Ice cream kiosks need someone to hold a paper cup under the nozzle, swirl it as it fills and pass it to the customer. Their owners want a white six-axis collaborative arm with an electric gripper to do this beside the public, without a fence. Dealers sell and install it, and also fit their own tools for other light work, so the tool face must be a standard one. Cups differ between kiosks.

The arm stands on a counter that is splashed with milk and hosed down every night. It must wipe clean, with nothing for a sleeve or cloth to catch on. It serves ten hours a day, mostly with a cup. It must limit its force on a person and hold its load when the power fails. Its controller stands in a separate cabinet.

The maker machines and assembles small automation equipment. Tooling must make sense at a few hundred arms a year, and fitters have only hand tools and a bench press.

| Need | Target or limit |
|---|---|
| Yearly volume | 500 |
| Load at the tool face, gripper included | 5 kg |
| Reach, shoulder pivot to tool face | at least 750 mm |
| Turn at the base | at least 270° each way |
| Speed of the three joints nearest the base | at least 100°/s |
| Speed of the three wrist joints | at least 200°/s |
| Repeatability | ±0.1 mm |
| Mass with gripper | at most 30 kg |
| Supply | 48 V DC, 20 A peak, 300 W mean |
| Counter fixing | four M8 on a 150 mm circle, two 5 mm pins on 140 mm |
| Tool face | ISO 9409-1-50-4-M6 |
| Sealing, counter to tool face | IP66 |
| Cup to be held first | 80 mm rim, 62 mm base, 52 mm high |

**Design reasoning**

**1. What 5 kg at full stretch asks of each joint**

I make upper arm and forearm 373 mm each, with 130 mm from the wrist centre to the tool face. That gives 876 mm of reach. For J2, J3 and J5 the worst static case is the arm stretched level; for J4 it is the forearm level with the wrist bent sideways.

| Axis | Load | Drive, rated / peak |
|---|---|---|
| J1 base | no weight; the payload needs 5 × 0.876² × 8.4 = 32 N m to reach 120°/s in 0.25 s, and the arm adds its own inertia | 140 / 204 N m |
| J2 shoulder | payload 5 × 9.81 × 0.876 = 43 N m; about 129 with the arm (estimate) | 140 / 204 |
| J3 elbow | payload 25 N m; about 53 in all (estimate) | 140 / 204 |
| J4, J5 | payload 5 × 9.81 × 0.13 = 6.4 N m; about 9 in all at J5, and 10 at J4, which also carries the J5 drive beside its axis (estimates) | 24 / 54 |
| J6 | 4.9 N m with the load 100 mm off its axis | 24 / 54 |

**2. Links side by side, so the arm folds past itself**

A forked elbow would have to straddle a joint barrel about 180 mm long and add two cheeks. I put the links beside each other instead. The upper arm runs 164 mm to the side of J1, and the elbow brings the forearm's roll axis back over the base. The forearm bows out by 124 mm and carries J5 from one side, so the last three axes meet at one point. The elbow turns ±155° and the other joints ±360°.

**3. A hollow geared drive in every joint**

A direct motor would need 65 times the torque of the 2 N m motor chosen here. A planetary gear with 3 arcminutes of play would let the tool move 876 × 0.00087 = 0.76 mm. A strain wave gear of 100 to 1 has practically no play and leaves room for a cable bore.

- *Torque:* the large motor gives 2 × 100 × 0.75 = 150 N m, and the gear's mean limit of 140 governs. The small one gives 31.5 N m, and its gear's 24 governs.
- *Speed:* J1 and J2 turn at 120°/s, J3 at 150 and the wrist at 225. J3's motor then runs at 2500 rpm, with a back-EMF crest of 0.142 × 262 = 37 V. The small motors reach 31 V at 3750 rpm. Both fit under 48 V.
- *Holding:* spring-applied brakes hold 2 × 100 = 200 N m and 0.4 × 100 = 40 N m at the joints.
- *Main bearing:* one crossed roller bearing takes the tilting load. At J1, on its 64 mm roller circle, 129 N m equals 2 × 129 / 0.064 = 4.0 kN, and J2's peak 6.4 kN; a stop by J3's brake puts about 2 × 175 / 0.0515 = 6.8 kN on J4's smaller one. All are to be checked against the chosen make.

**4. Two drive sizes**

One size would simplify stock. But the large gear, motor and brake weigh 0.83 kg more than the small set. Two of them at the wrist add 2 × 0.83 × 9.81 × 0.746 = 12 N m at J2, which takes it to 141 N m, over its rating. So J1 to J3 are large and J4 to J6 small.

**5. Making the torque cross the screws**

The large flexspline is held by eight M4 on a 32 mm circle. At peak each must pass 204 / (8 × 0.016) = 1.6 kN by friction. At a friction of 0.15 that takes 10.6 kN of preload, more than an M4 can give. A diamond-coated shim with friction 0.5 brings it to 3.2 kN. These shims lie on both faces of the output hub and must never be left out.

Hubs and output flanges are 7075-T6 for their short threads and thin lips. The stationary cases are 6061-T6, the shaft is 42CrMo4, and the cable tube is hard-chromed 304 because a seal runs on it.

**6. Feeling a touch**

Torque-sensing discs would lengthen every joint. I use motor current and two absolute encoders per joint, one on the rotor and one on the output, read back through the thin cable tube. A second processor on each board checks currents and output angle, and can cut motor and brake by itself. Gear friction blurs the reading, so contact force has to be proved on the arm.

**7. Cables inside, twisting instead of sliding**

Outside hoses catch sleeves and hold milk. Slip rings would allow endless turning, which nobody asks for, and would fill the 18 and 10 mm bores. So loose-wire looms run from board to board and twist up to 360° each way. A plastic funnel and bush keep them off edges, and saddles tie them in the next link. Besides the supply cable at the foot, one short cable stays outside, from tool head to gripper.

**8. Shells that wipe clean**

The housings, upper arm, forearm and foot are sand-cast A356. A core makes the hollow forms, and 500 sets a year suit a pattern; only seats and holes are machined, except on the foot, which is turned all over but for the edge of its square flange. At its 83 mm waist the upper arm has a 4.5 mm wall. There, 204 N m of bending gives 204,000 × 41.5 / 858,000 = 10 MPa, so casting and stiffness set the wall, not strength.

Caps and half bands are moulded in PC-ABS. The fourteen half bands in each arm make 7,000 a year from two shapes. The drives' cases, hubs, flanges and shafts are turned. Gaskets are die-cut foam. Fingers are printed in PA12, since cups differ between kiosks.

Open screw pockets in the caps would hold residue and need a brush, so rubber plugs close them, 0.2 mm under the face. The caps' screws have button heads, which leave 2 mm for the base cap's plug; socket heads would leave 0.6. The 21 plugs of an arm have thirteen shapes and come from one mould.

**9. Seams that go together one way**

Each of the seven fixed seams is a spigot in a socket, with an O-ring, one dowel and a ring of radial countersunk M4 screws: twenty on the 90 mm seams, sixteen on the 70 mm ones. Countersinks set 0.1 mm deeper than the threads draw the spigot onto its floor. At 204 N m the worst large-seam screw sees 2 × 204 / (20 × 0.045) = 453 N.

Rubber lips close the moving seams. At J1, where spills land, the lip runs on a one-piece turned collar with no joint in it.

**10. Bought parts**

Gears, motors, bearings, brakes, encoders, seals, cap plugs, shims, connectors and the gripper are bought. The gripper has 30 mm of stroke, 100 N of grip and its own brake. One drive board design serves all six joints.

**Assembly**

1. Build the motor: front bearing and stator bonded in, rotor guided in, wave spring and end shield fitted.
2. Build the output: hub, cable tube, main bearing, gear case, flexspline and bearing case, then the circular spline with its teeth in view.
3. Slide the motor on, turning its shaft as the wave generator enters. Run the gear to see that it meshes evenly, then add the brake.
4. Slide the drive into its housing, leads first, and tighten the long screws crosswise. Add the output flange, encoder rings, carrier and board.
5. Build up from the foot, drawing looms through each neck before its seam closes. Build the lower arm aside and close the J5 and J6 caps there. Each cap's plugs are pressed in over its screws.
6. With the joints at zero, plug and tie the remaining looms and close the other caps. Fit the tool board, tool flange, coupling, gripper and fingers.

**Service**

- A cap gives access to board and looms. A pick lifts the plugs over its screws.
- With the board off, four screws and a puller free the carrier and encoder rings.
- A whole drive comes out of the front of its housing once the seam is open and its output flange, board and carrier are off.

**Check against the brief**

| Target | Verdict |
|---|---|
| 500 a year | patterns, simple moulds and turned parts suit it; that the tooling pays isn't shown and needs quotes |
| 5 kg | static torque met by estimate at J3 to J6, but not shown at J2: 129 of its 140 N m is a guess with the load's centre at the tool face, and 134 with it 100 mm beyond. J2's load is to be worked out from weighed parts, and the arm lightened if it passes 140; gear life to be tested |
| Reach 750 mm | met, 876 mm |
| Base turn 270° | met, 360° each way; loom life to be tested |
| Speeds 100 and 200°/s | met by calculation, at least 120 and 225°/s; top speed under full load to be tested |
| Repeatability ±0.1 mm | to be tested |
| 30 kg | budget 23.4 kg, but the pieces add up to about 26.8 kg by estimate; to be weighed |
| 48 V, 20 A, 300 W mean | voltage met; J1 to J3 at rated torque and top speed would take 140 × 6.8 / 0.75 = 1270 W of the 960 there are, so the controller must cap the current; current and mean power to be tested over a serving cycle |
| Counter fixing, tool face | met: four 9 mm holes for M8 on 150 mm, two 5 mm pin holes on 140; four M6 on 50 mm round a 63 mm spigot |
| IP66 | to be tested; the gripper, beyond the tool face, has no stated sealing and must be covered or taken off for hosing |
| Cup | shape met by the fingers' matching cone, cut for 80, 62 and 52 mm; grip force on paper to be tested |
| Force limit | to be tested; J1 alone can swing the tool at 2.09 × 0.876 = 1.8 m/s, so the speed allowed beside people must be worked out first |
| Holding without power | met by calculation, 200 N m against 129 and 40 against 10; the gripper's brake keeps its grip |
| Wipes clean, nothing to catch | missed at the gripper's cable; at the 16 open hex sockets in bands and collar and the four screw wells in the fingers, which need plugs; and at the 5 mm gap and open screws between coupling and gripper, which the cable's cover must close too |
| Hand tools, bench press | met: all is screwed, pressed, bonded, soldered or tied |

Weak spots, all open until what each calls for is done:

- J2's gear is rated 87 N m at 2000 rpm. Full load at full stretch all day will shorten its life; cup work is far lighter, but life at ten hours a day must be worked out from the serving cycle, and the buyer asked how long it should be.
- The looms twist up to about 2800° per metre, more than jacketed torsion cable is sold for. If they fail early, the ranges must shrink, at the base to 270° at least.
- The large hub's lip is 4.55 mm thick, with an estimated 225 MPa at its root at peak torque. 7075-T6 bears only some 160 MPa for 500 million reversals, so the lip must be thicker or J2's peak lower, unless a count of the peaks clears it. It needs a fatigue test.
- At J3's peak the J4 seam sees about 179 N m, or 640 N on its worst screw. Friction there is estimated at 600 to 800 N, so there may be no margin. The controller must therefore limit J1 and J3 in every pose so that together they load this seam with at most 140 × 179 / 204 = 123 N m, as J3's rated torque does alone; the worst screw then sees 640 × 123 / 179 = 440 N, and the arm speeds up more gently. The brakes escape this limit: J3's 200 N m alone can put 640 × 200 / 204 = 627 N on that screw, so the seam must be tested in brake stops from full speed with 5 kg, and get stronger screws if it slips.
- The gripper's outside cable can still catch a sleeve or cloth; that need is missed there. With its straight plug it stands about 40 mm off the tool head. A smooth cover must enclose it from tool head to gripper; its weight comes off the payload. Its form has still to be worked out: over an angled plug that keeps it low, round the outlet of the chosen gripper, and clear of wrist and forearm in every pose.
- There are no hard stops. Only software limits keep the looms from being twisted too far. The second processor on each board therefore cuts motor and brake at the end of the joint's range, so that one fault can't tear a live loom.
- The caps' plugs hold only by about 0.1 mm of squeeze, in pockets that widen outward. A hose jet or air shut in behind them could lift one, and a lost plug could fall into a cup. Their hold is to be tested over many hosings; if one moves, the pockets need a locking groove.

The model that follows doesn't have the cable's cover or the plugs for the open screws, nor yet the torque limit for the J4 seam. The cover, those plugs, the large hub's lip and the J4 seam's test in brake stops hold up the arm's release, and so do the torque limit and the cut-off at the end of the range until both are proved on the arm.

design.py (build123d, millimetres) builds the pieces and their assembly, and ends with product, the parts list, where each made piece names the folder of its shop programs. Its other words: bodies: what moves as one, the first standing still; joins: how the copies of a body hold; joints: a tree, each at 0 in the pose drawn; loose: taken away before the rest moves; couples: gears, screws, belts and cables; cables: drawn only; order: each copy with the way it comes from, and how far; show: about six seconds of the product at work; stands: false if it is held, hung or bolted down; mounted: what a wall, door or bench holds; yearly: how many are made in a year; spec: the ratings, loads, sizes and flows of such a product; drives: what moves each axis; tools: tool points with their payload; unit: two parts of one bought reducer or screw. Part 1 of 4:

FILE: design.py
"""White six-axis collaborative arm, 5 kg payload, with an electric gripper that serves ice cream cups."""

import math
from collections import defaultdict
from dataclasses import dataclass
from functools import cache
from typing import NamedTuple

from build123d import *


# ---------------------------------------------------------------- axes
SHOULDER_HEIGHT = 138
UPPER_ARM = 373
FOREARM = 373
WRIST_TO_FLANGE = 130
J1_SEAM = 56.5  # above the table
J2_SEAM = 98  # from J1 to the J2 seam, and from J4 to the J3 seam
J4_SEAM = 61.5  # from J3
J5_SEAM = 66  # from the wrist centre
J6_SEAM = 72  # from the wrist centre
POSE = (-75, -24.6, -126.7, -85.1, -103.6, 60.8)  # from the upright arm with J2 over the connector, where no loom is twisted
LIMITS = (360, 360, 155, 360, 360, 360)
SPEEDS = (120, 120, 150, 225, 225, 225)
RATIO = 100

# ---------------------------------------------------------------- fits and screws
SLIP = 0.04  # off a spigot's diameter
LOCATE = 0.01  # off the diameter of each fit (H6/h5) that centres the gear, the rotor, an encoder or the tool flange
CASE_PLAY = 0.12  # of a drive in its housing
BOND = 0.05  # play in a bonded seat
SEAT_BOND = 0.02  # round a ball bearing that a warm aluminium seat would let go, and in the rotor's encoder ring
SHAFT_PRESS, SEAL_PRESS = 0.01, 0.2  # of a ball bearing on its ground k5 seat, and of a shaft seal
PRESS, HUB_PRESS, TRACK_PRESS = 0.02, 0.03, 0.06  # of a ground seat in the output's encoder ring, of the cable tube in its hub (H7/s6), and of a seal's track on its flange
RING_SHIM = 0.3  # peeled until each ring of the main bearing is nipped as the faces beside it close
FRICTION_SHIM = 0.15  # on both faces of the hub, whose screws alone would slip
SEAL_WASHER = 0.5
LIP_PRESS, LIP_GRIP = 0.4, 0.2  # of a face seal, and of a shaft seal
STRETCH = 0.9  # a face seal's bore is so much under its seat
LEAD = 0.5  # lead-in chamfer
EDGE = 0.3  # broken edge
RAMP, O_RING_LEAD = 20, 0.35  # degrees, of each lead-in that a seal passes, and its depth for an O-ring
SEAL_GAP = 2  # at a moving seam
SEAM_GAP = 0.2  # at a fixed seam
O_RING, THIN_O_RING, THICK_O_RING = 1.5, 1, 2
GLAND = 1.4  # the chamfer that squeezes an O-ring by 18 %, in cords
SEATED = 0.43  # from the face that shuts such a gland to the middle of its ring, in cords
GROOVE = (0.8, 1.4)  # depth and width of a groove that squeezes it by 20 %, in cords
SINK = 0.4  # of a countersunk head under a round face
DRAW = 0.1  # a socket's countersinks lie so much deeper than the spigot's threads, and draw the spigot down on the floor
DOWEL, DOWEL_LENGTH, CASE_DOWEL_LENGTH = 3, 8, 12
SLOT_PLAY = (1, 0.02)  # of a dowel along and across its slot, which points at the axis, so that the pilot alone centres and the dowel only clocks
READER_PIN, READER_PIN_LENGTH = 2, 12
PITCH = {2.5: 0.45, 3: 0.5, 4: 0.7, 5: 0.8, 6: 1, 8: 1, 16: 1.5}  # M8 and M16 are the connectors' fine threads
CLEAR = {3: 3.4, 4: 4.5, 5: 5.5, 6: 6.6, 8: 9}
HEAD = {3: 5.5, 4: 7, 5: 8.5, 6: 10}  # ISO 4762
KEY = {3: 2.5, 4: 3, 5: 4, 6: 5}
COUNTERBORE = {3: 6, 4: 7.5, 5: 9.5, 6: 11}


class Ring(NamedTuple):
    """A bought bearing or seal."""
    bore: float
    d: float
    width: float


class Bolts(NamedTuple):
    """A circle of screws."""
    d: float
    length: float
    count: int
    circle: float
    first: float = 0


class Plug(NamedTuple):
    """A board socket with its plug, which is 1 narrower and 1 lower."""
    length: float
    width: float
    height: float
    poles: int
    pitch: float
    rating: str


# ---------------------------------------------------------------- the two sizes of drive
@dataclass(frozen=True)
class Drive:
    """z runs from the seam at the output into the housing; x points to the housing's neck."""
    tag: str
    case_d: float
    spigot_d: float
    spigot_length: float
    neck_bore: float
    flange_recess: tuple  # diameter, depth
    hub_shoulder_d: float
    hub_fillet: float  # at the root of that shoulder; 0 leaves it to the tool's nose
    main_bearing: Ring
    roller_circle: float
    outer_clamp_d: float
    output_seal: Ring
    gear: str
    spline_d: float
    spline_width: float
    tooth_circle: float
    cup_length: float
    boss: tuple  # flexspline's diameter, thickness, bore
    motor_d: float
    rotor_seal: Ring
    front_bearing: Ring
    rear_bearing: Ring
    spring_waves: int  # of the wave spring that preloads it
    spring_free: float  # that spring's free height
    stator: Ring
    winding: float  # height of an end winding
    rotor_bore: float
    tube_seal: Ring
    tube_bearing: Ring
    shaft_flats: float
    brake_d: float
    brake_length: float
    encoder_d: float
    mount: Bolts
    tie: Bolts
    spline: Bolts
    flex: Bolts
    flange: Bolts
    cam: Bolts
    brake: Bolts
    radial: Bolts
    dowel_r: float
    motor_torque: float
    amps: float
    wire_d: float
    brake_torque: float
    rated: float
    peak: float

    bearing_z = property(lambda m: CASE_FRONT + m.output_seal.width + 1)
    seat_z = property(lambda m: m.flange_recess[1] - SEAL_GAP - m.spigot_length)
    hub_z = property(lambda m: m.bearing_z + PILOT)
    nose_z = property(lambda m: m.hub_z - FRICTION_SHIM)
    bearing_end = property(lambda m: m.bearing_z + m.main_bearing.width)
    case_joint = property(lambda m: m.bearing_end + CASE_PILOT)
    cup_z = property(lambda m: m.bearing_end + HUB_SHOULDER)
    hub_end = property(lambda m: m.cup_z + m.boss[1] - 0.5)
    spline_z = property(lambda m: m.cup_z + m.cup_length)
    motor_z = property(lambda m: m.spline_z + m.spline_width)
    motor_face = property(lambda m: m.motor_z + m.spline.d + 0.5)
    motor_joint = property(lambda m: m.motor_face + MOTOR_SPIGOT)
    mount_z = property(lambda m: m.motor_joint + MOTOR_FLANGE)
    mount_head_z = property(lambda m: m.mount_z + 2 * m.mount.d - m.mount.length)
    tie_head_z = property(lambda m: m.mount_z - TIE_TIP - m.tie.length)
    shaft_z = property(lambda m: m.motor_z)
    cam_z = property(lambda m: m.shaft_z - m.cam.length / 2)
    tube_seal_z = property(lambda m: m.cam_z - m.cam.d - 0.5)
    front_z = property(lambda m: m.motor_z + m.rotor_seal.width + LIP)
    floor_z = property(lambda m: m.front_z + m.front_bearing.width)
    stator_z = property(lambda m: m.floor_z + 1 + m.winding)
    stator_end = property(lambda m: m.stator_z + m.stator.width)
    shield_z = property(lambda m: m.stator_end + m.winding + 1 + MOTOR_PILOT)
    brake_z = property(lambda m: m.shield_z + LIP)
    rear_z = property(lambda m: m.brake_z - LIP - WAVE_SPRING - m.rear_bearing.width)
    brake_hub_z = property(lambda m: m.brake_z + 0.5)
    brake_end = property(lambda m: m.brake_z + m.brake_length)
    reader_z = property(lambda m: m.brake_end + 2)
    rotor_ring_z = property(lambda m: m.reader_z + (READER[2] - ENCODER_RING) / 2)
    output_ring_z = property(lambda m: m.rotor_ring_z + READER[2])
    roof_z = property(lambda m: m.reader_z + 2 * READER[2])
    roof_top = property(lambda m: m.roof_z + ROOF)
    tube_end = property(lambda m: m.roof_z + m.tube_bearing.width + EDGE)
    board_z = property(lambda m: m.roof_top + BOARD_POST)
    board_top = property(lambda m: m.board_z + BOARD_THICK)
    tube_d = property(lambda m: m.tube_bearing.bore)
    shaft_bore = property(lambda m: m.tube_seal.bore + (2 if m.tube_d > 15 else 1))
    wall_r = property(lambda m: (m.motor_d + m.stator.d) / 4)
    encoder_seat = property(lambda m: math.floor(m.shaft_flats - 0.5))
    reader_r = property(lambda m: m.encoder_d / 2 + READ_GAP + READER[1] / 2)
    saddle_x = property(lambda m: m.motor_d / 2 - 1)
    saddle_z = property(lambda m: m.brake_z + SADDLE_FLAT - SADDLE[0] / 2 - 0.5)
    band_r = property(lambda m: m.case_d / 2 + BAND_THICK)
    pass_d = property(lambda m: m.motor_d + 2)
    lead_way_r = property(lambda m: m.pass_d / 2 + LEAD_WAY[1] - LEAD_WAY[0] / 2)


CASE_FRONT = 0.5
SEAL_LIP = 0.7
PILOT, CASE_PILOT, MOTOR_PILOT = 2, 5, 3  # of the flange in the inner ring, of the gear case in the bearing case, and of the end shield in the motor case
MOTOR_SPIGOT, MOTOR_FLANGE = 4.5, 5  # of the motor case, in the gear case and behind it
TIE_TIP = 0.8  # from the tips of the screws that tie a drive together to the housing's web
SPLINE_SEAT = 10  # length of the gear case's shoulder that the circular spline is screwed to
HUB_SHOULDER = 4.7  # at J1 its root bears 140 MPa with the rated load at full reach, and 225 at J2's peak torque
LIP = 1.5
SHIELD_RIM = 2.5  # centres the brake within it and the carrier round it
WAVE_SPRING, WAVE_STRIP = 1, 0.3
SLOTS, POLES = 18, 20
WASHER = 1.5
TUBE_WALL, TUBE_FLARE = 1, 0.4
STATOR_RIM = 1.25
LEAD_NOTCH = 10
LEAD_WAY = (20, 4.5)  # diameter and depth of the two scallops that let a drive's leads through its housing's web
READER, READ_GAP = (22, 10, 4), 0.3
READER_SCREWS, READER_PINS = 15, (6, 2.5)  # apart; apart and behind the screws
ENCODER_RING = 3
BRAKE_DISC = (1.6, 2.8)  # from the brake's front, thick
BRAKE_HUB, BRAKE_TEETH = (1.5, 10), (24, 1, 1.6)  # wall and length; number, height and width
BRAKE_GRIP = 8  # under its screws' heads
ROOF, WINDOW, BOSS_D = 5, 24, 7  # of the board carrier
CARRIER_SCREWS, SHIELD_SCREWS, CARRIER_DOWEL = (25, 155, 205, 335), (0, 180), 60  # degrees, in the motor case's wall
CARRIER_SCREW, CARRIER_SCREW_SUNK, SHIELD_SCREW = 30, 6, 8
BAND_THICK = 3.5
BAND_SCREW = 8
GATE_POCKET = (5, 4.6, 2.8)  # mouth, floor and depth of the pocket inside one end of a half band, which takes the vestige of its twin's gate
COLLAR_GROOVE_Z, COLLAR_RING = 3, 101.5  # and the bore of the base collar's two O-rings

LARGE = Drive(
    "Large", case_d=102, spigot_d=90, spigot_length=14, neck_bore=74, flange_recess=(52, 4), hub_shoulder_d=56, hub_fillet=0.6,
    main_bearing=Ring(50, 80, 13), roller_circle=64, outer_clamp_d=70, output_seal=Ring(55, 63, 5),
    gear="high-torque cup component set 25, boss bored to 24, 87 N m at 2000 rpm, 140 N m mean, 204 N m peak",
    spline_d=85, spline_width=10, tooth_circle=63.5, cup_length=21.8, boss=(40, 5.3, 24),
    motor_d=82, rotor_seal=Ring(40, 47, 4), front_bearing=Ring(35, 47, 7), rear_bearing=Ring(30, 37, 4), spring_waves=4, spring_free=2.5,
    stator=Ring(51, 70, 30), winding=4, rotor_bore=40, tube_seal=Ring(21, 40, 7), tube_bearing=Ring(20, 27, 4),
    shaft_flats=27.5, brake_d=66, brake_length=13, encoder_d=44,
    mount=Bolts(4, 70, 12, 92, 15), tie=Bolts(3, 60, 2, 92, 90), spline=Bolts(4, 16, 12, 75), flex=Bolts(4, 16, 8, 32),
    flange=Bolts(5, 30, 8, 40, 22.5), cam=Bolts(3, 10, 4, 29), brake=Bolts(3, 12, 3, 57, 30), radial=Bolts(4, 12, 20, 102),
    dowel_r=20.5, motor_torque=2, amps=11.5, wire_d=2, brake_torque=2, rated=140, peak=204)
SMALL = Drive(
    "Small", case_d=82, spigot_d=70, spigot_length=11, neck_bore=54, flange_recess=(40, 7), hub_shoulder_d=46, hub_fillet=0,
    main_bearing=Ring(40, 65, 10), roller_circle=51.5, outer_clamp_d=57, output_seal=Ring(45, 52, 4),
    gear="cup component set 17, boss bored to 15, 24 N m at 2000 rpm, 54 N m peak",
    spline_d=60, spline_width=6.5, tooth_circle=43.2, cup_length=21.3, boss=(27.2, 3.5, 15),
    motor_d=62, rotor_seal=Ring(30, 37, 4), front_bearing=Ring(25, 37, 7), rear_bearing=Ring(20, 27, 4), spring_waves=3, spring_free=2.2,
    stator=Ring(35, 50, 14), winding=4, rotor_bore=26, tube_seal=Ring(13, 28, 7), tube_bearing=Ring(12, 18, 4),
    shaft_flats=18.5, brake_d=46, brake_length=12, encoder_d=30,
    mount=Bolts(3, 60, 8, 73, 22.5), tie=Bolts(3, 55, 2, 73, 90), spline=Bolts(3, 12, 12, 54), flex=Bolts(3, 12, 6, 20.5),
    flange=Bolts(4, 20, 6, 30, 30), cam=Bolts(3, 10, 4, 19.5), brake=Bolts(3, 12, 3, 38, 30), radial=Bolts(4, 12, 16, 82),
    dowel_r=16, motor_torque=0.42, amps=4.4, wire_d=1.4, brake_torque=0.4, rated=24, peak=54)

# ---------------------------------------------------------------- the drive board
BOARD_D, BOARD_BORE, BOARD_THICK, BOARD_HOLE = 76, 21, 1.6, 3.2
STUD = 6  # of a standoff
BOARD_POST = 2.5  # over the carrier's roof
POSTS = ((-19, 28), (-19, -28), (17, 23), (17, -23))  # the cap's screws stand in line with these
HARNESS_NOTCH = (25, 36)  # from x, width
LEAD_NOTCHES = (31, 18)  # from y, width
POWER_D, WRIST_POWER_D, BUS_D, TOOL_D, THIN_LEAD_D, RIBBON = 4.5, 3.5, 3.5, 2.5, 1.6, 1
BEND_RATIO, BEND_X = 3.2, -12  # a loom's radius of bend, in diameters, and where it starts to bend into a bore
NECK_LEAN = 27  # degrees, at which the looms close in between their plugs and the saddle
GUIDE_D, GUIDE_FOOT, GUIDE_PROUD = 23, (26.5, 0.8), 0.5  # the funnel at a bore's rear end: under the board, on the carrier's roof, over the board
GUIDE_WALL = 1.6
LINER = {20: (21, 26), 12: (14, 18)}  # length and flange of the plastic bush at a bore's front end, by its outer diameter
BUSH_Z, BUSH_LENGTH = -4, 6  # the bush that grips the tool's loom in the tool head
TIE, TIE_HEAD = (2.5, 1), (4.7, 3.6, 5)  # the cable ties that hold the looms on the board and on a saddle
TIE_X, TIE_Y = -13.4, 9
SADDLE, SADDLE_FLOOR, SADDLE_BRIDGE = (13, 9, 5), 1.2, 0.9
SADDLE_FLAT = 17  # on the carrier's skirt, from its rim
GAP_PAD, GAP_PAD_AT = (28, 15), (-1, 23.5)  # under all six switches and the three shunts
PLUGS = {  # no two kinds mate, and the plugs of the harness pass the small drives' bore
    "Power": Plug(14, 8, 6.4, 2, 3.5, "14 A, 25 A peak"), "Bus": Plug(8, 8, 6, 6, 1.25, "2 A"), "Motor": Plug(14, 12.6, 7.4, 3, 4.2, "16 A, 30 A peak"),
    "Encoder": Plug(7, 12, 4.3, 8, 1.25, "2 A"), "Brake": Plug(7, 5.8, 4.3, 2, 1.25, "2 A"), "Sensor": Plug(5, 4.5, 3.4, 2, 1, "1 A"),
    "Tool": Plug(7, 8, 4.3, 4, 1.25, "2 A"), "Gripper": Plug(5, 6.5, 3.4, 4, 1, "2 A")}
LEGS = ("Power", "Motor")  # these go through the board
LEG_HOLE, LEG_BACK = 1.8, 12
SOCKETS = {  # kind, x and y of the wire's entry, the way it faces; J6 has the tool socket in place of the two at the bore
    "bore power": ("Power", -15, 5, 0), "bore bus": ("Bus", -15, -5, 0), "tool": ("Tool", -15, 5, 0),
    "neck power": ("Power", 23, -12, 0), "neck bus": ("Bus", 23, 12, 0), "motor": ("Motor", -2, 26, 90), "winding": ("Sensor", 7.5, 30, 90),
    "encoders": ("Encoder", -4, -28, 270), "brake": ("Brake", 6, -28, 270)}


# ---------------------------------------------------------------- housings and caps, in their drive's frame
@dataclass(frozen=True)
class Housing:
    drive: Drive
    mouth: float
    mouth_r: float
    r: float
    seam: float  # of the cap, on the axis
    slope: float  # of that seam, rising toward the neck
    neck_z: float
    neck_x: float
    neck_r: float
    flare: float  # of the neck at its end, toward the mouth
    blend: tuple  # where the neck runs out on the barrel: z in front, z behind, degrees to each side
    mates: Drive
    socket: bool  # else the neck ends in a spigot
    web_r: float
    neck_wall: float = 7  # at its end; more where the neck has a waist
    gasket: float = 2  # under the cap, as fitted


@dataclass(frozen=True)
class Cap:
    housing: Housing
    height: float  # on the axis
    face_r: float
    face_x: float
    face_slope: float
    edge: float
    cone: float  # the share of its taper that is straight
    posts: tuple  # length of the standoffs under each pair of screws
    bead: float = 0  # stands out round the rim
    panel: float = 0  # diameter of the disc that is sunk in the face


WALL = 5
WEB = 12  # that carries the drive
SWELL = 42  # from the mouth to the full barrel
CAP_WALL, CAP_SEAT, CAP_BOSS, CAP_RIB, CAP_SCREW = 2.5, 2.5, 9, 5, 8
BEAD_HIGH, PANEL_SUNK = 4, 0.6
PLUG_SUNK = 0.2  # of the plugs over a cap's screws, under its face
PANEL_RING = (24, 0.4)  # diameter and depth of the groove in the sunk disc
SPOKES = (0, 27, 90, 155, 180, 205, 270, 333)  # ribs under the face of the base cap, between the arms of its bridge
SPIGOT_WALL = 12  # so that the radial threads stay blind
GASKET, GASKET_FITTED = 3, 2  # closed-cell foam, which takes up the stack of posts under a cap
BRIDGE, BRIDGE_ARM, BRIDGE_POST, CLINCH_D = 3, 10, 8, 4.2

SHOULDER = Housing(LARGE, 14, 55, 56, 115, 0.36, SHOULDER_HEIGHT - J1_SEAM, J2_SEAM - SEAL_GAP - LARGE.spigot_length, LARGE.band_r, 0, (19, 133, 78), LARGE, True, 55, 10, 1.8)
ARM = Housing(LARGE, 0, 56, 59.5, 125, 0.34, 66, 64.8, 57, 25, (2, 138, 76), LARGE, False, 80)
ELBOW = Housing(SMALL, 0, 45.5, 49, 95, 0.4, J4_SEAM, SHOULDER.neck_x, LARGE.band_r, 0, (3, 112, 100), LARGE, True, 47, 9)
BEND = Housing(SMALL, 0, 45.5, 49, 95, 0.4, 58, 52.8, 45.5, 15, (4, 110, 76), SMALL, False, 62)
WRIST = Housing(SMALL, 0, 45, 49, 120, 0.4, J6_SEAM, J5_SEAM - SEAL_GAP - SMALL.spigot_length, SMALL.band_r, 10, (16, 126, 76), SMALL, True, 62)

BASE_CAP = Cap(SHOULDER, 46, 48, 1, 0.12, 5, 0.3, (), bead=0.8)
SHOULDER_CAP = Cap(ARM, 51, 38, -7, 0.36, 5, 0.75, (15, 25))
ELBOW_CAP = Cap(ARM, 57, 41, -9, 0.08, 7, 0.4, (25, 30))
SMALL_CAP = Cap(BEND, 51, 33, -9, 0.1, 5, 0.35, (15, 15), panel=50)
WRIST_POSTS = tuple(length + round(WRIST.seam - BEND.seam) for length in SMALL_CAP.posts)

# ---------------------------------------------------------------- links
LINK_WALL = 4.5
DOWEL_LUG = (7, 9)  # radius and depth
ARM_OFFSET = J2_SEAM + ARM.neck_z
ARM_START = ARM.neck_x + SEAM_GAP  # from J2, and from J3
BOW = J5_SEAM + BEND.neck_z
FOREARM_START, FOREARM_END = J4_SEAM + SEAL_GAP, FOREARM - BEND.neck_x - SEAM_GAP
UPPER_ARM_ROWS = (  # from J2, radius
    (ARM_START + LARGE.spigot_length, LARGE.band_r), (91, 48), (112, 42.5), (140, 41.5), (187, 41.5), (232, 42), (262, 44.5), (281, 50),
    (UPPER_ARM - ARM_START - LARGE.spigot_length, LARGE.band_r))
FOREARM_ROWS = (  # from J3, bow, half width, half depth along the bow
    (FOREARM_START + SMALL.spigot_length, 0, SMALL.band_r, SMALL.band_r), (98, 2, 41, 41), (135, 18, 38, 39), (172, 43, 36, 38), (208, 72, 35, 36),
    (245, 100, 37, 35), (281, 119, 41, 38), (FOREARM_END - SMALL.spigot_length, BOW, SMALL.band_r, SMALL.band_r))

# ---------------------------------------------------------------- foot
FOOT_D, FOOT_SQUARE, FOOT_CORNER, FOOT_FLANGE, FOOT_BLEND = 110, 132, 14, 9, 5
FOOT_TURN = -15
FOOT_REACH = (FOOT_SQUARE / 2 - FOOT_CORNER) * math.sqrt(2) + FOOT_CORNER
FOOT_BORE, FOOT_GASKET_D = 90, 99
FOOT_BOLTS = Bolts(8, 0, 4, 150)
FOOT_PINS = Bolts(5, 0, 2, 140, 104)
COVER_D, COVER, COVER_RECESS = 116, 3, 3.2
COVER_SCREWS = Bolts(3, 8, 4, 105, 45)
FOOT_WASHER = (30, 49)  # spreads the load of the hub's screws on the casting
FOOT_SADDLE_R, FOOT_SADDLE_POST = 29, 8
EARTH_R, TERMINAL = 29, 0.8
CONNECTOR_Z, CONNECTOR_FLAT, CONNECTOR_TURN = 28, 53, 45  # it lies midway between two table bolts
CONNECTOR_SEAT = 24
J1_ZERO = FOOT_TURN + CONNECTOR_TURN + 90
SOCKET_HEX, SOCKET_NOSE = 3, 11
BASE_PLUG = (16, 8, 19, 21, 72)  # thread, length in the wall, across flats, end of the nut, end of the boot

# ---------------------------------------------------------------- tool head, gripper and cup
HEAD_D, HEAD_END, HEAD_BORE = 74, -38, 44  # in the J6 drive's frame
HEAD_CONE = (44, -14)  # radius at the seam, where it ends
HEAD_SOCKET_Z, HEAD_SOCKET_TURN, HEAD_FLAT, TOOL_SOCKET_SEAT = -25, 135, 36, 14
TOOL_PLUG = (8, 13, 10, 14, 26)  # as the base plug
FLANGE_Z = J6_SEAM - WRIST_TO_FLANGE
FLANGE_RIM = 6
FLANGE_SPIGOT, FLANGE_RECESS, FLANGE_PIN = 63, 31.5, 6  # ISO 9409-1-50-4-M6
FLANGE_BOLTS = Bolts(6, 16, 4, 50, 45)  # ISO 9409-1-50-4-M6
HEAD_SCREWS, HEAD_SCREW_SUNK = Bolts(4, 20, 4, 53, 22.5), 7
HEAD_PILOT, HEAD_DOWEL_R = 5, 30
TOOL_BOARD_D, TOOL_BOARD_BORE, TOOL_POST = 41, 12, 15
TOOL_BOARD_SCREWS = Bolts(3, 6, 2, 32, 60)
TOOL_SOCKETS = {"arm": ("Tool", 0, 9, 270), "gripper": ("Gripper", -9, 4, 270)}  # they face the head's mouth
COUPLING, COUPLING_SKIRT = 12, 13.5
GRIPPER_RAIL = (14, 5)
GRIPPER = (96, 52, 50)  # across the jaws, thick, long; a plain block
GRIPPER_FOOT = (26, 70, 5)
GRIPPER_SCREWS = ((7, 30), (-7, 30), (-7, -30), (7, -30))
JAW = (20, 26, 8)
JAW_X, JAW_SCREWS, JAW_TAP = 21, 14, 6
JAW_OPENS, JAW_SHUTS, JAW_EASES = 10, 5, 1
FINGER_HIGH, FINGER_THICK, FINGER_ROOT, FINGER_PAST = 32, 17, 7, 16
FINGER_Z = COUPLING + GRIPPER[2] + JAW[2]
CUP_Z, CUP_LEAN = 120, 10  # from the flange; it stands upright in the rising hand
CUP_RIM, CUP_BOTTOM, CUP_HIGH, CUP_UNDER = 80, 62, 52, 22


# ---------------------------------------------------------------- frames
def frame(origin, x, z):
    return Plane(origin, x_dir=x, z_dir=z).location


LINK = [Rot(0, 0, FOOT_TURN), Rot(0, 0, J1_ZERO + POSE[0]) * Pos(0, 0, SHOULDER_HEIGHT)]
LINK.append(LINK[1] * Rot(0, POSE[1], 0))
LINK.append(LINK[2] * Pos(0, 0, UPPER_ARM) * Rot(0, POSE[2], 0))
LINK.append(LINK[3] * Rot(0, 0, POSE[3]))
LINK.append(LINK[4] * Pos(0, 0, FOREARM) * Rot(0, POSE[4], 0))
LINK.append(LINK[5] * Rot(0, 0, POSE[5]))
ACROSS, BACK, SIDE, UP, DOWN = (1, 0, 0), (-1, 0, 0), (0, -1, 0), (0, 0, 1), (0, 0, -1)
CASE = {  # each drive, on the link that houses it
    1: LINK[1] * frame((0, 0, J1_SEAM - SHOULDER_HEIGHT), SIDE, UP),
    2: LINK[2] * frame((0, -J2_SEAM, 0), UP, SIDE),
    3: LINK[2] * frame((0, -J2_SEAM, UPPER_ARM), DOWN, SIDE),
    4: LINK[3] * frame((0, 0, J4_SEAM), SIDE, DOWN),
    5: LINK[4] * frame((0, -J5_SEAM, FOREARM), DOWN, SIDE),
    6: LINK[5] * frame((0, 0, J6_SEAM), SIDE, DOWN)}
OUTPUT = {  # the same frames, on the link that holds the drive's output
    1: LINK[0] * Pos(0, 0, J1_SEAM),
    2: LINK[1] * frame((0, -J2_SEAM, 0), ACROSS, SIDE),
    3: LINK[3] * frame((0, -J2_SEAM, 0), BACK, SIDE),
    4: LINK[4] * frame((0, 0, J4_SEAM), ACROSS, DOWN),
    5: LINK[5] * frame((0, -J5_SEAM, 0), BACK, SIDE),
    6: LINK[6] * frame((0, 0, J6_SEAM), ACROSS, DOWN)}
SIZE = {1: LARGE, 2: LARGE, 3: LARGE, 4: SMALL, 5: SMALL, 6: SMALL}
HOUSING = {1: SHOULDER, 2: ARM, 3: ARM, 4: ELBOW, 5: BEND, 6: WRIST}
UPPER_ARM_AT = LINK[2] * Pos(0, -ARM_OFFSET, 0)
UPPER_ARM_SOCKETS = (frame((0, 0, ARM_START), BACK, DOWN), frame((0, 0, UPPER_ARM - ARM_START), ACROSS, UP))
FOREARM_SOCKETS = (frame((0, 0, FOREARM_START), ACROSS, DOWN), frame((0, -BOW, FOREARM_END), ACROSS, UP))
SEAMS = {  # z points out of the socket, x to the dowel and to a band's screw
    "J2": OUTPUT[2] * Pos(0, 0, -SEAL_GAP), "J3": OUTPUT[3] * Pos(0, 0, -SEAL_GAP),
    "arm foot": UPPER_ARM_AT * UPPER_ARM_SOCKETS[0], "arm head": UPPER_ARM_AT * UPPER_ARM_SOCKETS[1],
    "J4": OUTPUT[4] * Pos(0, 0, -SEAL_GAP), "J5": OUTPUT[5] * Pos(0, 0, -SEAL_GAP), "forearm": LINK[4] * FOREARM_SOCKETS[1]}
TOOL = LINK[6] * Pos(0, 0, WRIST_TO_FLANGE)  # x across the jaws, y up
CUP_IN_HAND = Pos(0, 0, CUP_Z) * Rot(CUP_LEAN - 90, 0, 0)
OVER = Rot(180, 0, 0)


# ---------------------------------------------------------------- sketches and holes
class Holes(NamedTuple):
    """Equal holes; each place's z points out of the metal. head: (d, depth) of a counterbore, or (d,) of a countersink."""
    name: str
    places: list
    kind: str  # drill, tap or ream
    d: float
    depth: float
    through: bool = False
    head: tuple = ()


class DowelSlot(NamedTuple):
    """For a dowel of diameter d; it lies along its place's x."""
    place: Location
    d: float
    depth: float
    through: bool = False

    size = property(lambda slot: [slot.d + play for play in SLOT_PLAY])


def polar(r, angle):
    return r * math.cos(math.radians(angle)), r * math.sin(math.radians(angle))


def spots(points, z, up=True):
    return [Pos(x, y, z) * (Location() if up else OVER) for x, y in points]


def circle_of(bolts, z, up=True):
    return spots([polar(bolts.circle / 2, bolts.first + k * 360 / bolts.count) for k in range(bolts.count)], z, up)


def radial(r, z, angles):
    return [Rot(0, 0, angle) * Pos(r, 0, z) * Rot(0, 90, 0) for angle in angles]


def outline(*corners):
    """The points of a half section, from corners (r, z) or (r, z, chamfer)."""
    points = []
    for before, corner, after in zip(corners[-1:] + corners[:-1], corners, corners[1:] + corners[:1]):
        here, size = Vector(corner[:2]), corner[2] if len(corner) > 2 else 0
        points += [here + (Vector(other[:2]) - here).normalized() * size for other in (before, after)] if size else [here]
    return [(p.X, p.Y) for p, following in zip(points, points[1:] + points[:1]) if (following - p).length > 1e-6]


def half_section(*corners):
    """A face to revolve about z."""
    return Face(Wire.make_polygon([(r, 0, z) for r, z in outline(*corners)]))


def turned(*corners):
    return Solid.revolve(half_section(*corners), 360, Axis.Z)


def sleeve(bore, d, start, end):
    return turned((bore / 2, start), (d / 2, start), (d / 2, end), (bore / 2, end))


def ramp(depth):
    """The length of a seal's lead-in."""
    return depth / math.tan(math.radians(RAMP))


def groove(r, z, cord, way):
    """An O-ring's groove about z in a shaft (way -1) or a bore (1) of radius r: mouth, floor, start and end."""
    return r, r + way * GROOVE[0] * cord, z - GROOVE[1] * cord / 2, z + GROOVE[1] * cord / 2


def cut_groove(mouth, floor, start, end):
    revolve(half_section((mouth, start), (floor, start), (floor, end), (mouth, end)), Axis.Z, mode=Mode.SUBTRACT)


def cut_slot(slot):
    with BuildSketch(Plane(slot.place)) as mouth:
        SlotOverall(*slot.size)
    extrude(mouth.sketch, amount=-slot.depth, mode=Mode.SUBTRACT)


def drilled_depth(holes):
    """How deep the drill's full diameter goes."""
    extra = {"drill": 0, "ream": 0.5, "tap": 3 * PITCH.get(holes.d, 0)}[holes.kind]
    return holes.depth + (0 if holes.through else extra)


def cut(*patterns):
    """Takes these holes out of the part that is being built."""
    for holes in patterns:
        r, deep = holes.d / 2, drilled_depth(holes)
        core = r - {"drill": 0, "ream": 0.1, "tap": PITCH.get(holes.d, 0) / 2}[holes.kind]
        if len(holes.head) == 2:
            mouth = [(holes.head[0] / 2, 0), (holes.head[0] / 2, -holes.head[1]), (r, -holes.head[1])]
        else:
            mouth = [(holes.head[0] / 2, 0), (r, r - holes.head[0] / 2)] if holes.head else [(r, 0)]
        step = [(core, -holes.depth), (core, -deep)] if deep > holes.depth else []
        point = (0, -deep if holes.through else -deep - core * math.tan(math.radians(20)))
        with Locations(*holes.places):
            add(turned((0, 0.2), (mouth[0][0], 0.2), *mouth, (r, -holes.depth), *step, point), mode=Mode.SUBTRACT)


def counterbore(d, depth=None):
    return COUNTERBORE[d], depth or d + 0.5


def countersink(d, sunk=0.0):
    return (2.24 * d + 2 * sunk,)


def eased(rows, count):
    """Rows at even steps, on curves that pass through the given ones and don't overshoot them."""
    rates = [[(v - u) / (b[0] - a[0]) for u, v in zip(a, b)] for a, b in zip(rows, rows[1:])]
    slopes = [rates[0], *([2 * p * q / (p + q) if p * q > 0 else 0 for p, q in zip(a, b)] for a, b in zip(rates, rates[1:])), rates[-1]]
    out = []
    for i in range(count):
        z = rows[0][0] + (rows[-1][0] - rows[0][0]) * i / (count - 1)
        k = max(n for n in range(len(rows) - 1) if n == 0 or rows[n][0] <= z)
        h = rows[k + 1][0] - rows[k][0]
        t = (z - rows[k][0]) / h
        out.append([(1 + 2 * t) * (1 - t) ** 2 * a + t * (1 - t) ** 2 * h * p + t * t * (3 - 2 * t) * b + t * t * (t - 1) * h * q
                    for a, b, p, q in zip(rows[k], rows[k + 1], slopes[k], slopes[k + 1])])
    return out


def slanted(z, slope, x=0.0):
    """The plane through (x, 0, z) that rises along x."""
    return Plane((x, 0, z), x_dir=(1, 0, slope), z_dir=(-slope, 0, 1))


def oval(plane, r, slope):
    """The line in which a slanted plane cuts an upright cylinder."""
    return Wire([Edge.make_ellipse(r * math.hypot(1, slope), r, plane)])


def above(plane, size=400):
    return Solid.make_box(size, size, size, Plane(plane.from_local_coords((-size / 2, -size / 2, 0)), x_dir=plane.x_dir, z_dir=plane.z_dir))


# ---------------------------------------------------------------- the seam between two links: spigot, socket, radial screws, band
def screw_angles(m):
    """A full ring of radial screws; the band's two lie between them. The worst takes 2.2 N for each N m of bending at a large seam, and 3.6 at a small one."""
    return [(k + 0.5) * 360 / m.radial.count for k in range(m.radial.count)]


def seam_dowel(m):
    """Its place on the socket's floor, inside the O-ring; a link fits one way only."""
    return Pos(m.neck_bore / 2 + DOWEL, 0, -m.spigot_length)


def socket_collar(m):
    return turned((0, -m.spigot_length - 1), (m.case_d / 2, -m.spigot_length - 1), (m.case_d / 2, 0, EDGE), (0, 0))


def socket_bore(m):
    r = m.spigot_d / 2
    return turned((0, -m.spigot_length), (r, -m.spigot_length), (r, -LEAD), (r + LEAD, 0), (0, 0))


def socket_holes(m, at, floor=0):
    """floor: its thickness, where the dowel's hole goes through."""
    r, z, wall = m.case_d / 2, -m.spigot_length / 2, (m.case_d - m.spigot_d) / 2 + 0.5
    return [Holes("radial screws", [at * p * Rot(0, 0, 90) for p in radial(r, z, screw_angles(m))], "drill", CLEAR[m.radial.d], wall, True, countersink(m.radial.d, SINK)),
            Holes("band screws", [at * p for p in radial(r, z, (0, 180))], "tap", 3, wall, True),
            Holes("seam dowel", [at * seam_dowel(m)], "ream", DOWEL, floor or DOWEL_LENGTH / 2 + 0.5, bool(floor))]


def spigot_holes(m, at):
    """The threads are blind, since they lie outside the O-ring."""
    return [Holes("radial screws", [at * p for p in radial(m.spigot_d / 2, DRAW - m.spigot_length / 2, screw_angles(m))], "tap", m.radial.d, 7.5),
            Holes("seam dowel", [at * seam_dowel(m) * OVER], "ream", DOWEL, DOWEL_LENGTH / 2)]


def spigot_tip(m):
    """The corner whose chamfer leads the spigot in and is the O-ring's gland."""
    return m.spigot_d / 2 - SLIP / 2, -m.spigot_length, GLAND * O_RING


# ---------------------------------------------------------------- housings
def barrel_r(h, z):
    """The barrel swells from its mouth along a parabola."""
    return h.r - (h.r - h.mouth_r) * max(1 - (z - h.mouth) / SWELL, 0) ** 2


def neck_frame(h):
    """The seam at the neck, with z out of its socket."""
    if h.socket:
        return frame((h.neck_x + h.mates.spigot_length, 0, h.neck_z), (0, 1, 0), (1, 0, 0))
    return frame((h.neck_x + SEAM_GAP, 0, h.neck_z), (0, 1, 0), (-1, 0, 0))


def neck_blend(h, points=32, rings=7):
    """The neck, lofted from its round end down to a saddle on the barrel, into which it dips at a shallow angle."""
    front, behind, wrap = h.blend
    lines = []
    for k in range(points):
        c, s = polar(1, k * 360 / points)
        along = (behind - front) / 2 * c + ((behind + front) / 2 - h.neck_z) * c * c
        turn = math.radians(wrap) * s
        out, r = Vector(math.cos(turn), math.sin(turn), 0), barrel_r(h, h.neck_z + along)
        start, end = Vector(h.neck_x, h.neck_r * s, h.neck_z + h.neck_r * c), out * (r - 0.5) + Vector(0, 0, h.neck_z + along)
        leaves = (Vector(-1, 0, 0) + Vector(0, s, c) * math.tan(math.radians(h.flare)) * (1 - c) ** 2 / 4).normalized()
        lands = ((Vector(-out.Y, out.X, 0) * r * turn + Vector(0, 0, along)).normalized() - out * 0.12).normalized()
        lands = (lands + (end - start).normalized() * (1 - max(lands.dot((end - start).normalized()), 0))).normalized()
        reach = (end - start).length / 3
        lines.append(Edge.make_bezier(start, start + leaves * reach, end - lands * reach, end))
    loops = [Wire([Edge.make_spline([line.position_at(i / (rings - 1)) for line in lines], periodic=True, parameters=list(range(points + 1)))]) for i in range(rings)]
    root = Wire([Edge.make_spline([Vector(-h.r / 3, s, h.neck_z + c) for c, s in (polar(10, k * 360 / points) for k in range(points))], periodic=True, parameters=list(range(points + 1)))])
    faces = [Face(loops[0]), *Shell.make_loft(loops).faces(), *Shell.make_loft([loops[-1], root], ruled=True).faces(), Face(root)]
    return Solid(Shell(faces)).fix()


@cache
def housing_skin(h):
    """The outside of barrel and neck, from the mouth to beyond the cap's seam."""
    top = h.seam + h.slope * h.r + 20
    with BuildPart() as skin:
        with BuildSketch(Plane.XZ):
            with BuildLine():
                Bezier((h.mouth_r, h.mouth), (h.r, h.mouth + SWELL / 2), (h.r, h.mouth + SWELL))
                Polyline((h.r, h.mouth + SWELL), (h.r, top), (0, top), (0, h.mouth), (h.mouth_r, h.mouth))
            make_face()
        add(revolve(axis=Axis.Z, mode=Mode.PRIVATE).rotate(Axis.Z, 180))
        add(neck_blend(h))
    return skin.part


def throat(h):
    """The bore at the end of the neck."""
    return h.mates.neck_bore if h.socket else h.mates.spigot_d - 2 * SPIGOT_WALL


@cache
def housing_room(h, stock=0.0):
    """The hollow of a housing, with so much stock left on its bores."""
    m, inner, seat = h.drive, h.r - WALL, h.drive.case_d / 2 - stock
    relief = inner - m.case_d / 2
    waist = [(seat, h.mouth + 15 - 12 * stock / relief), (inner, h.mouth + 27), (inner, m.mount_z - 17), (seat, m.mount_z - 9 + 8 * stock / relief)] if relief else []
    top = h.seam + h.slope * h.r + 30
    with BuildPart() as room:
        with Locations(frame((0, 0, h.neck_z), (0, 1, 0), (1, 0, 0))):
            add(turned((0, 0), (min(h.neck_r, h.r) - h.neck_wall - 1, 0), (h.neck_r - h.neck_wall, h.neck_x - WALL, 2), (0, h.neck_x - WALL)))
        add(sleeve(0, 2 * h.web_r, m.mount_z, m.mount_z + WEB), mode=Mode.SUBTRACT)
        if stock:
            add(sleeve(0, m.case_d - 1, m.mount_z - stock, m.mount_z + WEB / 2), mode=Mode.SUBTRACT)
        add(turned((0, h.mouth - 1), (seat, h.mouth - 1), *waist, (seat, m.mount_z - stock), (m.pass_d / 2 - stock, m.mount_z - stock),
                   (m.pass_d / 2 - stock, m.mount_z + WEB), (inner, m.mount_z + WEB, 2), (inner, top), (0, top)).rotate(Axis.Z, 180))
        with Locations(frame((0, 0, h.neck_z), (0, 1, 0), (1, 0, 0))):
            add(sleeve(0, throat(h), m.case_d / 2 + 5.5, h.neck_x + h.mates.spigot_length + 1))
    return room.part


def housing_holes(h):
    m = h.drive
    return [Holes("drive screws", circle_of(m.mount, m.mount_z, False), "tap", m.mount.d, WEB, True),
            Holes("drive dowel", spots([case_dowel(m)], m.mount_z, False), "ream", DOWEL, DOWEL_LENGTH / 2 + 1),
            *(socket_holes(h.mates, neck_frame(h), WALL) if h.socket else spigot_holes(h.mates, neck_frame(h)))]


def shoulder_break(h):
    """The chamfer on the shoulder behind a spigot, which stands out past the band."""
    r = h.neck_r - LEAD
    return turned((r - 1, SEAM_GAP - 1), (h.neck_r + 1, SEAM_GAP - 1), (h.neck_r + 1, SEAM_GAP + LEAD + 1))


def cast_housing(h):
    m, n = h.drive, h.mates
    with BuildPart() as housing:
        add(housing_skin(h))
        split(bisect_by=slanted(h.seam, h.slope), keep=Keep.BOTTOM)
        with Locations(neck_frame(h)):
            add(socket_collar(n) if h.socket else turned((0, -n.spigot_length), spigot_tip(n), (spigot_tip(n)[0], 1), (0, 1)))
            add(socket_bore(n) if h.socket else shoulder_break(h), mode=Mode.SUBTRACT)
        add(housing_room(h), mode=Mode.SUBTRACT)
        add(turned((0, h.mouth), (m.case_d / 2 + LEAD, h.mouth), (0, h.mouth + m.case_d / 2 + LEAD)), mode=Mode.SUBTRACT)
        with Locations((0, m.lead_way_r, 0), (0, -m.lead_way_r, 0)):
            add(sleeve(0, LEAD_WAY[0], m.mount_z - 1, m.mount_z + WEB + 1), mode=Mode.SUBTRACT)
        cut(*housing_holes(h))
    return housing.part


def make_shoulder_housing():
    return cast_housing(SHOULDER)


def make_arm_housing():
    return cast_housing(ARM)


def make_elbow_housing():
    return cast_housing(ELBOW)


def make_bend_housing():
    return cast_housing(BEND)


def make_wrist_housing():
    return cast_housing(WRIST)


# ---------------------------------------------------------------- upper arm and forearm
def link_body(rows, inside=False, count=17):
    """A loft along z through rows (z, bow, half width, half depth); inside: the room within its wall."""
    rows, loops = eased(rows, count), []
    for k, (z, bow, a, b) in enumerate(rows):
        before, after = rows[max(k - 1, 0)], rows[min(k + 1, count - 1)]
        rise = [(v - u) / (after[0] - before[0]) for u, v in zip(before, after)]
        if inside:
            a, b = a - LINK_WALL * math.hypot(1, rise[2]), b - LINK_WALL * math.hypot(1, rise[1], rise[3])
        loops.append(Wire([Edge.make_spline([Vector(a * s, b * c - bow, z) for c, s in (polar(1, n * 15) for n in range(24))], periodic=True, parameters=list(range(25)))]))
    return Solid.make_loft(loops)


def waisted(rows):
    """A body turned through rows (z, radius)."""
    points = [Vector(r, 0, z) for z, r in eased(rows, 17)]
    ends = [points[-1], Vector(0, 0, points[-1].Z), Vector(0, 0, points[0].Z), points[0]]
    return Solid.revolve(Face(Wire([Edge.make_spline(points), *(Edge.make_line(a, b) for a, b in zip(ends, ends[1:]))])), 360, Axis.Z)


@cache
def upper_arm_room():
    (start, _), *middle, (end, _) = UPPER_ARM_ROWS
    r = LARGE.neck_bore / 2
    return waisted([(start - 1, r), (start + 6, r), *((z, min(outer - LINK_WALL, r + 2)) for z, outer in middle[1:-1]), (end - 6, r), (end + 1, r)])


def upper_arm_holes():
    return [holes for at in UPPER_ARM_SOCKETS for holes in socket_holes(LARGE, at)]


def make_upper_arm():
    with BuildPart() as arm:
        add(waisted(UPPER_ARM_ROWS))
        with Locations(*UPPER_ARM_SOCKETS):
            add(socket_collar(LARGE))
            add(socket_bore(LARGE), mode=Mode.SUBTRACT)
        add(upper_arm_room(), mode=Mode.SUBTRACT)
        cut(*upper_arm_holes())
    return arm.part


def forearm_lugs(stock=2):
    r, deep = DOWEL_LUG
    return [at * seam_dowel(SMALL) * Pos(r - DOWEL + EDGE, 0, 0) * turned((0, -deep), (r, -deep, 2), (r, stock), (0, stock)) for at in FOREARM_SOCKETS]


@cache
def forearm_room():
    """It narrows at each end to the floor of a socket, which has a lug for the dowel."""
    first, *middle, last = FOREARM_ROWS
    r = SMALL.neck_bore / 2 + LINK_WALL + 4
    with BuildPart() as room:
        add(link_body([(first[0] - 1, first[1], r, r), *middle, (last[0] + 1, last[1], r, r)], inside=True))
        add(forearm_lugs(), mode=Mode.SUBTRACT)
    return room.part


def forearm_holes():
    return [holes for at in FOREARM_SOCKETS for holes in socket_holes(SMALL, at)]


def make_forearm():
    with BuildPart() as arm:
        add(link_body(FOREARM_ROWS))
        with Locations(*FOREARM_SOCKETS):
            add(socket_collar(SMALL))
            add(socket_bore(SMALL), mode=Mode.SUBTRACT)
        add(forearm_room(), mode=Mode.SUBTRACT)
        cut(*forearm_holes())
    return arm.part


# ---------------------------------------------------------------- caps, in a frame at the middle of their rim
def cap_frame(h):
    return Pos(0, 0, h.seam + h.gasket * math.hypot(1, h.slope))


@cache
def cap_body(cap, wall=0.0):
    """The cap's outside, or what lies so far within it, which runs on under the rim."""
    h, loops = cap.housing, []
    low = -0.1 if wall else 0
    for k in range(7):
        u = low + (1 - wall / cap.height - low) * k / 6
        taper, slope = cap.cone * u + (1 - cap.cone) * u * u, h.slope + (cap.face_slope - h.slope) * u
        lean = (cap.cone + 2 * (1 - cap.cone) * u) * (h.r - cap.face_r) / cap.height
        x = cap.face_x * taper
        loops.append(oval(slanted(cap.height * u + slope * x, slope, x), h.r + (cap.face_r - h.r) * taper - wall * math.hypot(1, lean), slope))
    body = Solid.make_loft(loops)
    body = body.fillet(cap.edge - wall, body.faces().filter_by(GeomType.PLANE).sort_by(Axis.Z)[-1].edges())
    if cap.bead and not wall:
        body += Solid.make_loft([oval(slanted(z, h.slope), h.r + out, h.slope) for z, out in ((0, cap.bead), (BEAD_HIGH / 2, cap.bead - 0.1), (BEAD_HIGH, -cap.bead))], ruled=True)
    if cap.panel:
        face, r = slanted(cap.height + cap.face_slope * cap.face_x - wall, cap.face_slope, cap.face_x), cap.panel / 2 + wall / 5
        body -= face.location * turned((0, -PANEL_SUNK), (r - PANEL_SUNK, -PANEL_SUNK), (r + PANEL_SUNK, PANEL_SUNK), (0, PANEL_SUNK))
        if not wall:
            ring, deep = PANEL_RING[0] / 2, PANEL_SUNK + PANEL_RING[1]
            body -= face.location * turned((ring, -deep), (ring + 2 * deep, 0), (ring - 2 * deep, 0))
    return body


def cap_screws(cap):
    """Where each boss ends, on its standoff: x, y, z."""
    h = cap.housing
    board = h.drive.board_top - cap_frame(h).position.Z
    if not cap.posts:
        return [(0, 0, board + BRIDGE_POST + BRIDGE)]
    return [(x, y, board + cap.posts[k // 2]) for k, (x, y) in enumerate(POSTS)]


def drafted(d, start, end, grows=1):
    """A boss or pin of diameter d at its start, with a degree of draft."""
    return turned((0, start), (d / 2, start), (d / 2 + grows * abs(end - start) * math.tan(math.radians(1)), end), (0, end))


def rib(side, angle):
    """A drafted rib from its side view, (r, z)."""
    low = min(z for _, z in side)
    faces = [Wire.make_polygon([Vector(r, way * (0.7 + (z - low) * 0.01), z) for r, z in side]) for way in (1, -1)]
    return Solid.make_loft(faces, ruled=True).rotate(Axis.Z, angle)


def cap_ribs(cap):
    """Four ribs that reach under the rim and centre the cap in its housing."""
    h, ribs = cap.housing, []
    tip = h.r - WALL - 0.4
    for angle in (0, 90, 180, 270):
        rim, edge = (h.slope * polar(r, angle)[0] for r in (tip, h.r + 1))
        ribs.append(rib([(tip - 4, rim - CAP_RIB), (tip - 0.8, rim - CAP_RIB), (tip, rim - 1), (tip + 0.05, rim + 1.5), (h.r + 1, edge + 1.5), (h.r + 1, rim + 75), (tip - 5.5, rim + 75)], angle))
    return ribs


def cap_spokes(cap):
    """Ribs from a single boss to the wall, so that the face doesn't dish and the rim squeezes its gasket."""
    if cap.posts:
        return []
    r, hub, low = cap.housing.r + 1, BRIDGE_ARM + 3, cap_screws(cap)[0][2] + 0.3
    ends = {angle: cap.height + cap.face_slope * polar(r, angle)[0] - CAP_WALL - CAP_RIB for angle in SPOKES}
    return [rib([(CAP_BOSS / 2 - 0.5, low), (hub, low), (r, end), (r, low + 20), (CAP_BOSS / 2 - 0.5, low + 20)], angle) for angle, end in ends.items()]


def cap_bosses(cap):
    return [drafted(CAP_BOSS, z, z + 40).moved(Pos(x, y, 0)) for x, y, z in cap_screws(cap)]

def moulded_cap(cap):
    with BuildPart(mode=Mode.PRIVATE) as room:
        add(cap_body(cap, CAP_WALL))
        add([*cap_ribs(cap), *cap_bosses(cap), *cap_spokes(cap)], mode=Mode.SUBTRACT)
    with BuildPart(mode=Mode.PRIVATE) as toes:
        add(cap_ribs(cap))
        split(bisect_by=slanted(1, cap.housing.slope), keep=Keep.BOTTOM)
    with BuildPart() as shell:
        add(cap_body(cap))
        add(room.part, mode=Mode.SUBTRACT)
        add(toes.part)
        for x, y, z in cap_screws(cap):
            with Locations((x, y, 0)):
                add(drafted(COUNTERBORE[3] + 0.2, z + CAP_SEAT, z + 40), mode=Mode.SUBTRACT)
                add(drafted(CLEAR[3], z + CAP_SEAT + 0.5, z - 1), mode=Mode.SUBTRACT)
    return shell.part


def make_base_cap():
    return moulded_cap(BASE_CAP)


def make_shoulder_cap():
    return moulded_cap(SHOULDER_CAP)


def make_elbow_cap():
    return moulded_cap(ELBOW_CAP)


def make_small_cap():
    return moulded_cap(SMALL_CAP)


def make_cap_plug(cap, k):
    """It fills the pocket of one screw, from the button head on which it stops to just under the cap's face."""
    x, y, z = cap_screws(cap)[k]
    with BuildPart() as plug:
        with Locations((0, 0, -PLUG_SUNK)):
            add(cap_body(cap))
        with Locations((x, y, 0)):
            add(drafted(COUNTERBORE[3] + 0.2 + SEAL_PRESS, z + CAP_SEAT + SEAL_WASHER + 0.55 * 3, z + 40), mode=Mode.INTERSECT)
    return plug.part


def gasket_frame(h):
    return slanted(h.seam, h.slope).location * Pos(0, 0, (h.gasket - GASKET) / 2)


def gasket_radii(h):
    """Half length and half width, outside and inside."""
    return [(r * math.hypot(1, h.slope), r) for r in (h.r - 0.2, h.r - WALL + 0.6)]


def foot_gasket_radii():
    return [(d / 2, d / 2) for d in (FOOT_GASKET_D - 0.4, FOOT_BORE + 0.4)]


def flat_gasket(outside, inside):
    with BuildPart() as gasket:
        with BuildSketch():
            Ellipse(*outside)
            Ellipse(*inside, mode=Mode.SUBTRACT)
        extrude(amount=GASKET)
    return gasket.part


def make_base_gasket():
    return flat_gasket(*gasket_radii(SHOULDER))


def make_arm_gasket():
    return flat_gasket(*gasket_radii(ARM))


def make_small_gasket():
    return flat_gasket(*gasket_radii(BEND))


def make_foot_gasket():
    return flat_gasket(*foot_gasket_radii())


def band_width(m):
    return m.spigot_length - SEAM_GAP


def band_holes(m, z=0, angles=(0,)):
    return [Holes("screw", radial(m.band_r, z, angles), "drill", CLEAR[3], BAND_THICK + 0.5, True, countersink(3, 0.2))]


def gate_pocket(m):
    mouth, floor, deep = GATE_POCKET
    return Pos(0, -m.case_d / 2, -band_width(m) / 2) * turned((0, 0), (mouth / 2, 0), (floor / 2, deep), (0, deep))


def band_blank(m):
    """Half a ring, less a hairline to its twin; it has draft along its axis."""
    half, draft = band_width(m) / 2, band_width(m) * math.tan(math.radians(0.6))
    with BuildPart() as band:
        revolve(half_section((m.case_d / 2, -half), (m.band_r + draft / 2, -half), (m.band_r - draft / 2, half, 0.5), (m.case_d / 2 + draft, half)), Axis.Z)
        split(bisect_by=Plane((0.1, 0, -half), z_dir=(band_width(m), 0, -draft)), keep=Keep.TOP)
        add(gate_pocket(m), mode=Mode.SUBTRACT)
    return band.part


def make_half_band(m):
    with BuildPart() as band:
        add(band_blank(m))
        cut(*band_holes(m))
    return band.part


def make_large_band():
    return make_half_band(LARGE)


def make_small_band():
    return make_half_band(SMALL)


def collar_section():
    """J1's band is one ring, on whose unbroken underside the face seal runs. Its upper chamfer is the gland of an O-ring against the housing's mouth."""
    bore, r, top = LARGE.case_d / 2, LARGE.band_r, band_width(LARGE)
    return [(bore, 0, EDGE), (r, 0, EDGE), (r, top, EDGE), (bore, top, GLAND * THICK_O_RING - SEAM_GAP)]


def collar_groove():
    """Its O-ring lies under the two screws' holes."""
    return groove((LARGE.case_d - CASE_PLAY) / 2, COLLAR_GROOVE_Z, O_RING, 1)


def collar_holes():
    return band_holes(LARGE, band_width(LARGE) / 2, (0, 180))


def make_base_collar():
    with BuildPart() as collar:
        revolve(half_section(*collar_section()), Axis.Z)
        cut_groove(*collar_groove())
        cut(*collar_holes())
    return collar.part


# ---------------------------------------------------------------- the drive's output side
def from_section(corners, holes=(), slot=None):
    """A turned piece with its holes, and the slot for a dowel."""
    with BuildPart() as piece:
        revolve(half_section(*corners), Axis.Z)
        cut(*holes)
        if slot:
            cut_slot(slot)
    return piece.part


def flange_nose(m):
    """From the face seal's seat inward: the seat of the shaft seal's track, the pilot in the inner ring, and the seat of the cables' bush."""
    seat, pilot, bore = (m.main_bearing.bore + TRACK_PRESS) / 2, (m.main_bearing.bore - SLIP) / 2, m.tube_d / 2
    return [((m.spigot_d - SLIP) / 2, -CASE_FRONT, EDGE), (seat, -CASE_FRONT), (seat, m.bearing_z - 1.5), (pilot, m.bearing_z - 0.5),
            (pilot, m.nose_z, EDGE), (bore, m.nose_z, EDGE), (bore, m.seat_z, LEAD)]


def nose_holes(m):
    return [Holes("hub screws", circle_of(m.flange, m.nose_z), "drill", CLEAR[m.flange.d], m.nose_z - m.seat_z, True),
            Holes("hub dowel", spots([(m.dowel_r, 0)], m.nose_z), "ream", DOWEL, DOWEL_LENGTH / 2 + 0.5)]


def seal_track_section(m):
    """A hardened ring on the flange: the output seal runs on it, and its end clamps the inner ring."""
    bore, r, end = m.main_bearing.bore / 2, m.output_seal.bore / 2, m.bearing_z - RING_SHIM
    return [(bore, -CASE_FRONT, LEAD), (r, -CASE_FRONT, EDGE), (r, end - ramp(LEAD)), (r - LEAD, end), (bore, end, EDGE)]


def make_seal_track(m):
    return from_section(seal_track_section(m))


def output_flange_section(m):
    r, tip, gland = spigot_tip(m)
    recess = m.flange_recess[0] / 2
    return [*flange_nose(m), (recess, m.seat_z), (recess, tip - SEAL_GAP, 1), (r, tip - SEAL_GAP, gland)]


def output_flange_holes(m):
    return [*nose_holes(m), *spigot_holes(m, Pos(0, 0, -SEAL_GAP))]


def make_output_flange(m):
    return from_section(output_flange_section(m), output_flange_holes(m))


def output_hub_section(m, blend=0):
    """Its spigot centres the flexspline. Its front chamfer is the gland of the O-ring that keeps grease from the flange's screws and bore."""
    bore, seat, shoulder, spigot, top = m.tube_d / 2, m.main_bearing.bore / 2, m.hub_shoulder_d / 2, (m.boss[2] - LOCATE) / 2, m.cup_z - FRICTION_SHIM
    return [(bore, m.hub_z, EDGE), (seat, m.hub_z, GLAND * THIN_O_RING - FRICTION_SHIM), (seat, m.bearing_end, blend), (shoulder, m.bearing_end), (shoulder, top, EDGE), (spigot, top),
            (spigot, m.hub_end, EDGE), (bore, m.hub_end, EDGE)]


def output_hub_holes(m):
    """All are blind, since the hub is a wall of the grease chamber."""
    top = m.cup_z - FRICTION_SHIM
    flange_tip, flex_tip = m.seat_z + m.flange.length, m.cup_z + m.boss[1] + WASHER - m.flex.length
    return [Holes("flange screws", circle_of(m.flange, m.hub_z, False), "tap", m.flange.d, flange_tip - m.hub_z + 1.3),
            Holes("flexspline screws", circle_of(m.flex, top), "tap", m.flex.d, top - flex_tip + 1.3),
            Holes("flange dowel", spots([(m.dowel_r, 0)], m.hub_z, False), "ream", DOWEL, DOWEL_LENGTH / 2)]


def make_output_hub(m):
    with BuildPart() as hub:
        revolve(half_section(*output_hub_section(m)), Axis.Z)
        if m.hub_fillet:
            fillet(hub.edges().filter_by(GeomType.CIRCLE).filter_by_position(Axis.Z, m.bearing_end - 0.1, m.bearing_end + 0.1).sort_by(SortBy.RADIUS)[0], m.hub_fillet)
        cut(*output_hub_holes(m))
    return hub.part


def tube_ramp(m):
    """The cone that leads the grease seal up from the encoder ring's seat to its track; the ring is pressed on as far as its foot."""
    r, seat = (m.tube_seal.bore - BOND) / 2, (m.tube_d + PRESS) / 2
    return [(r, m.output_ring_z - ramp(r - seat)), (seat, m.output_ring_z)]
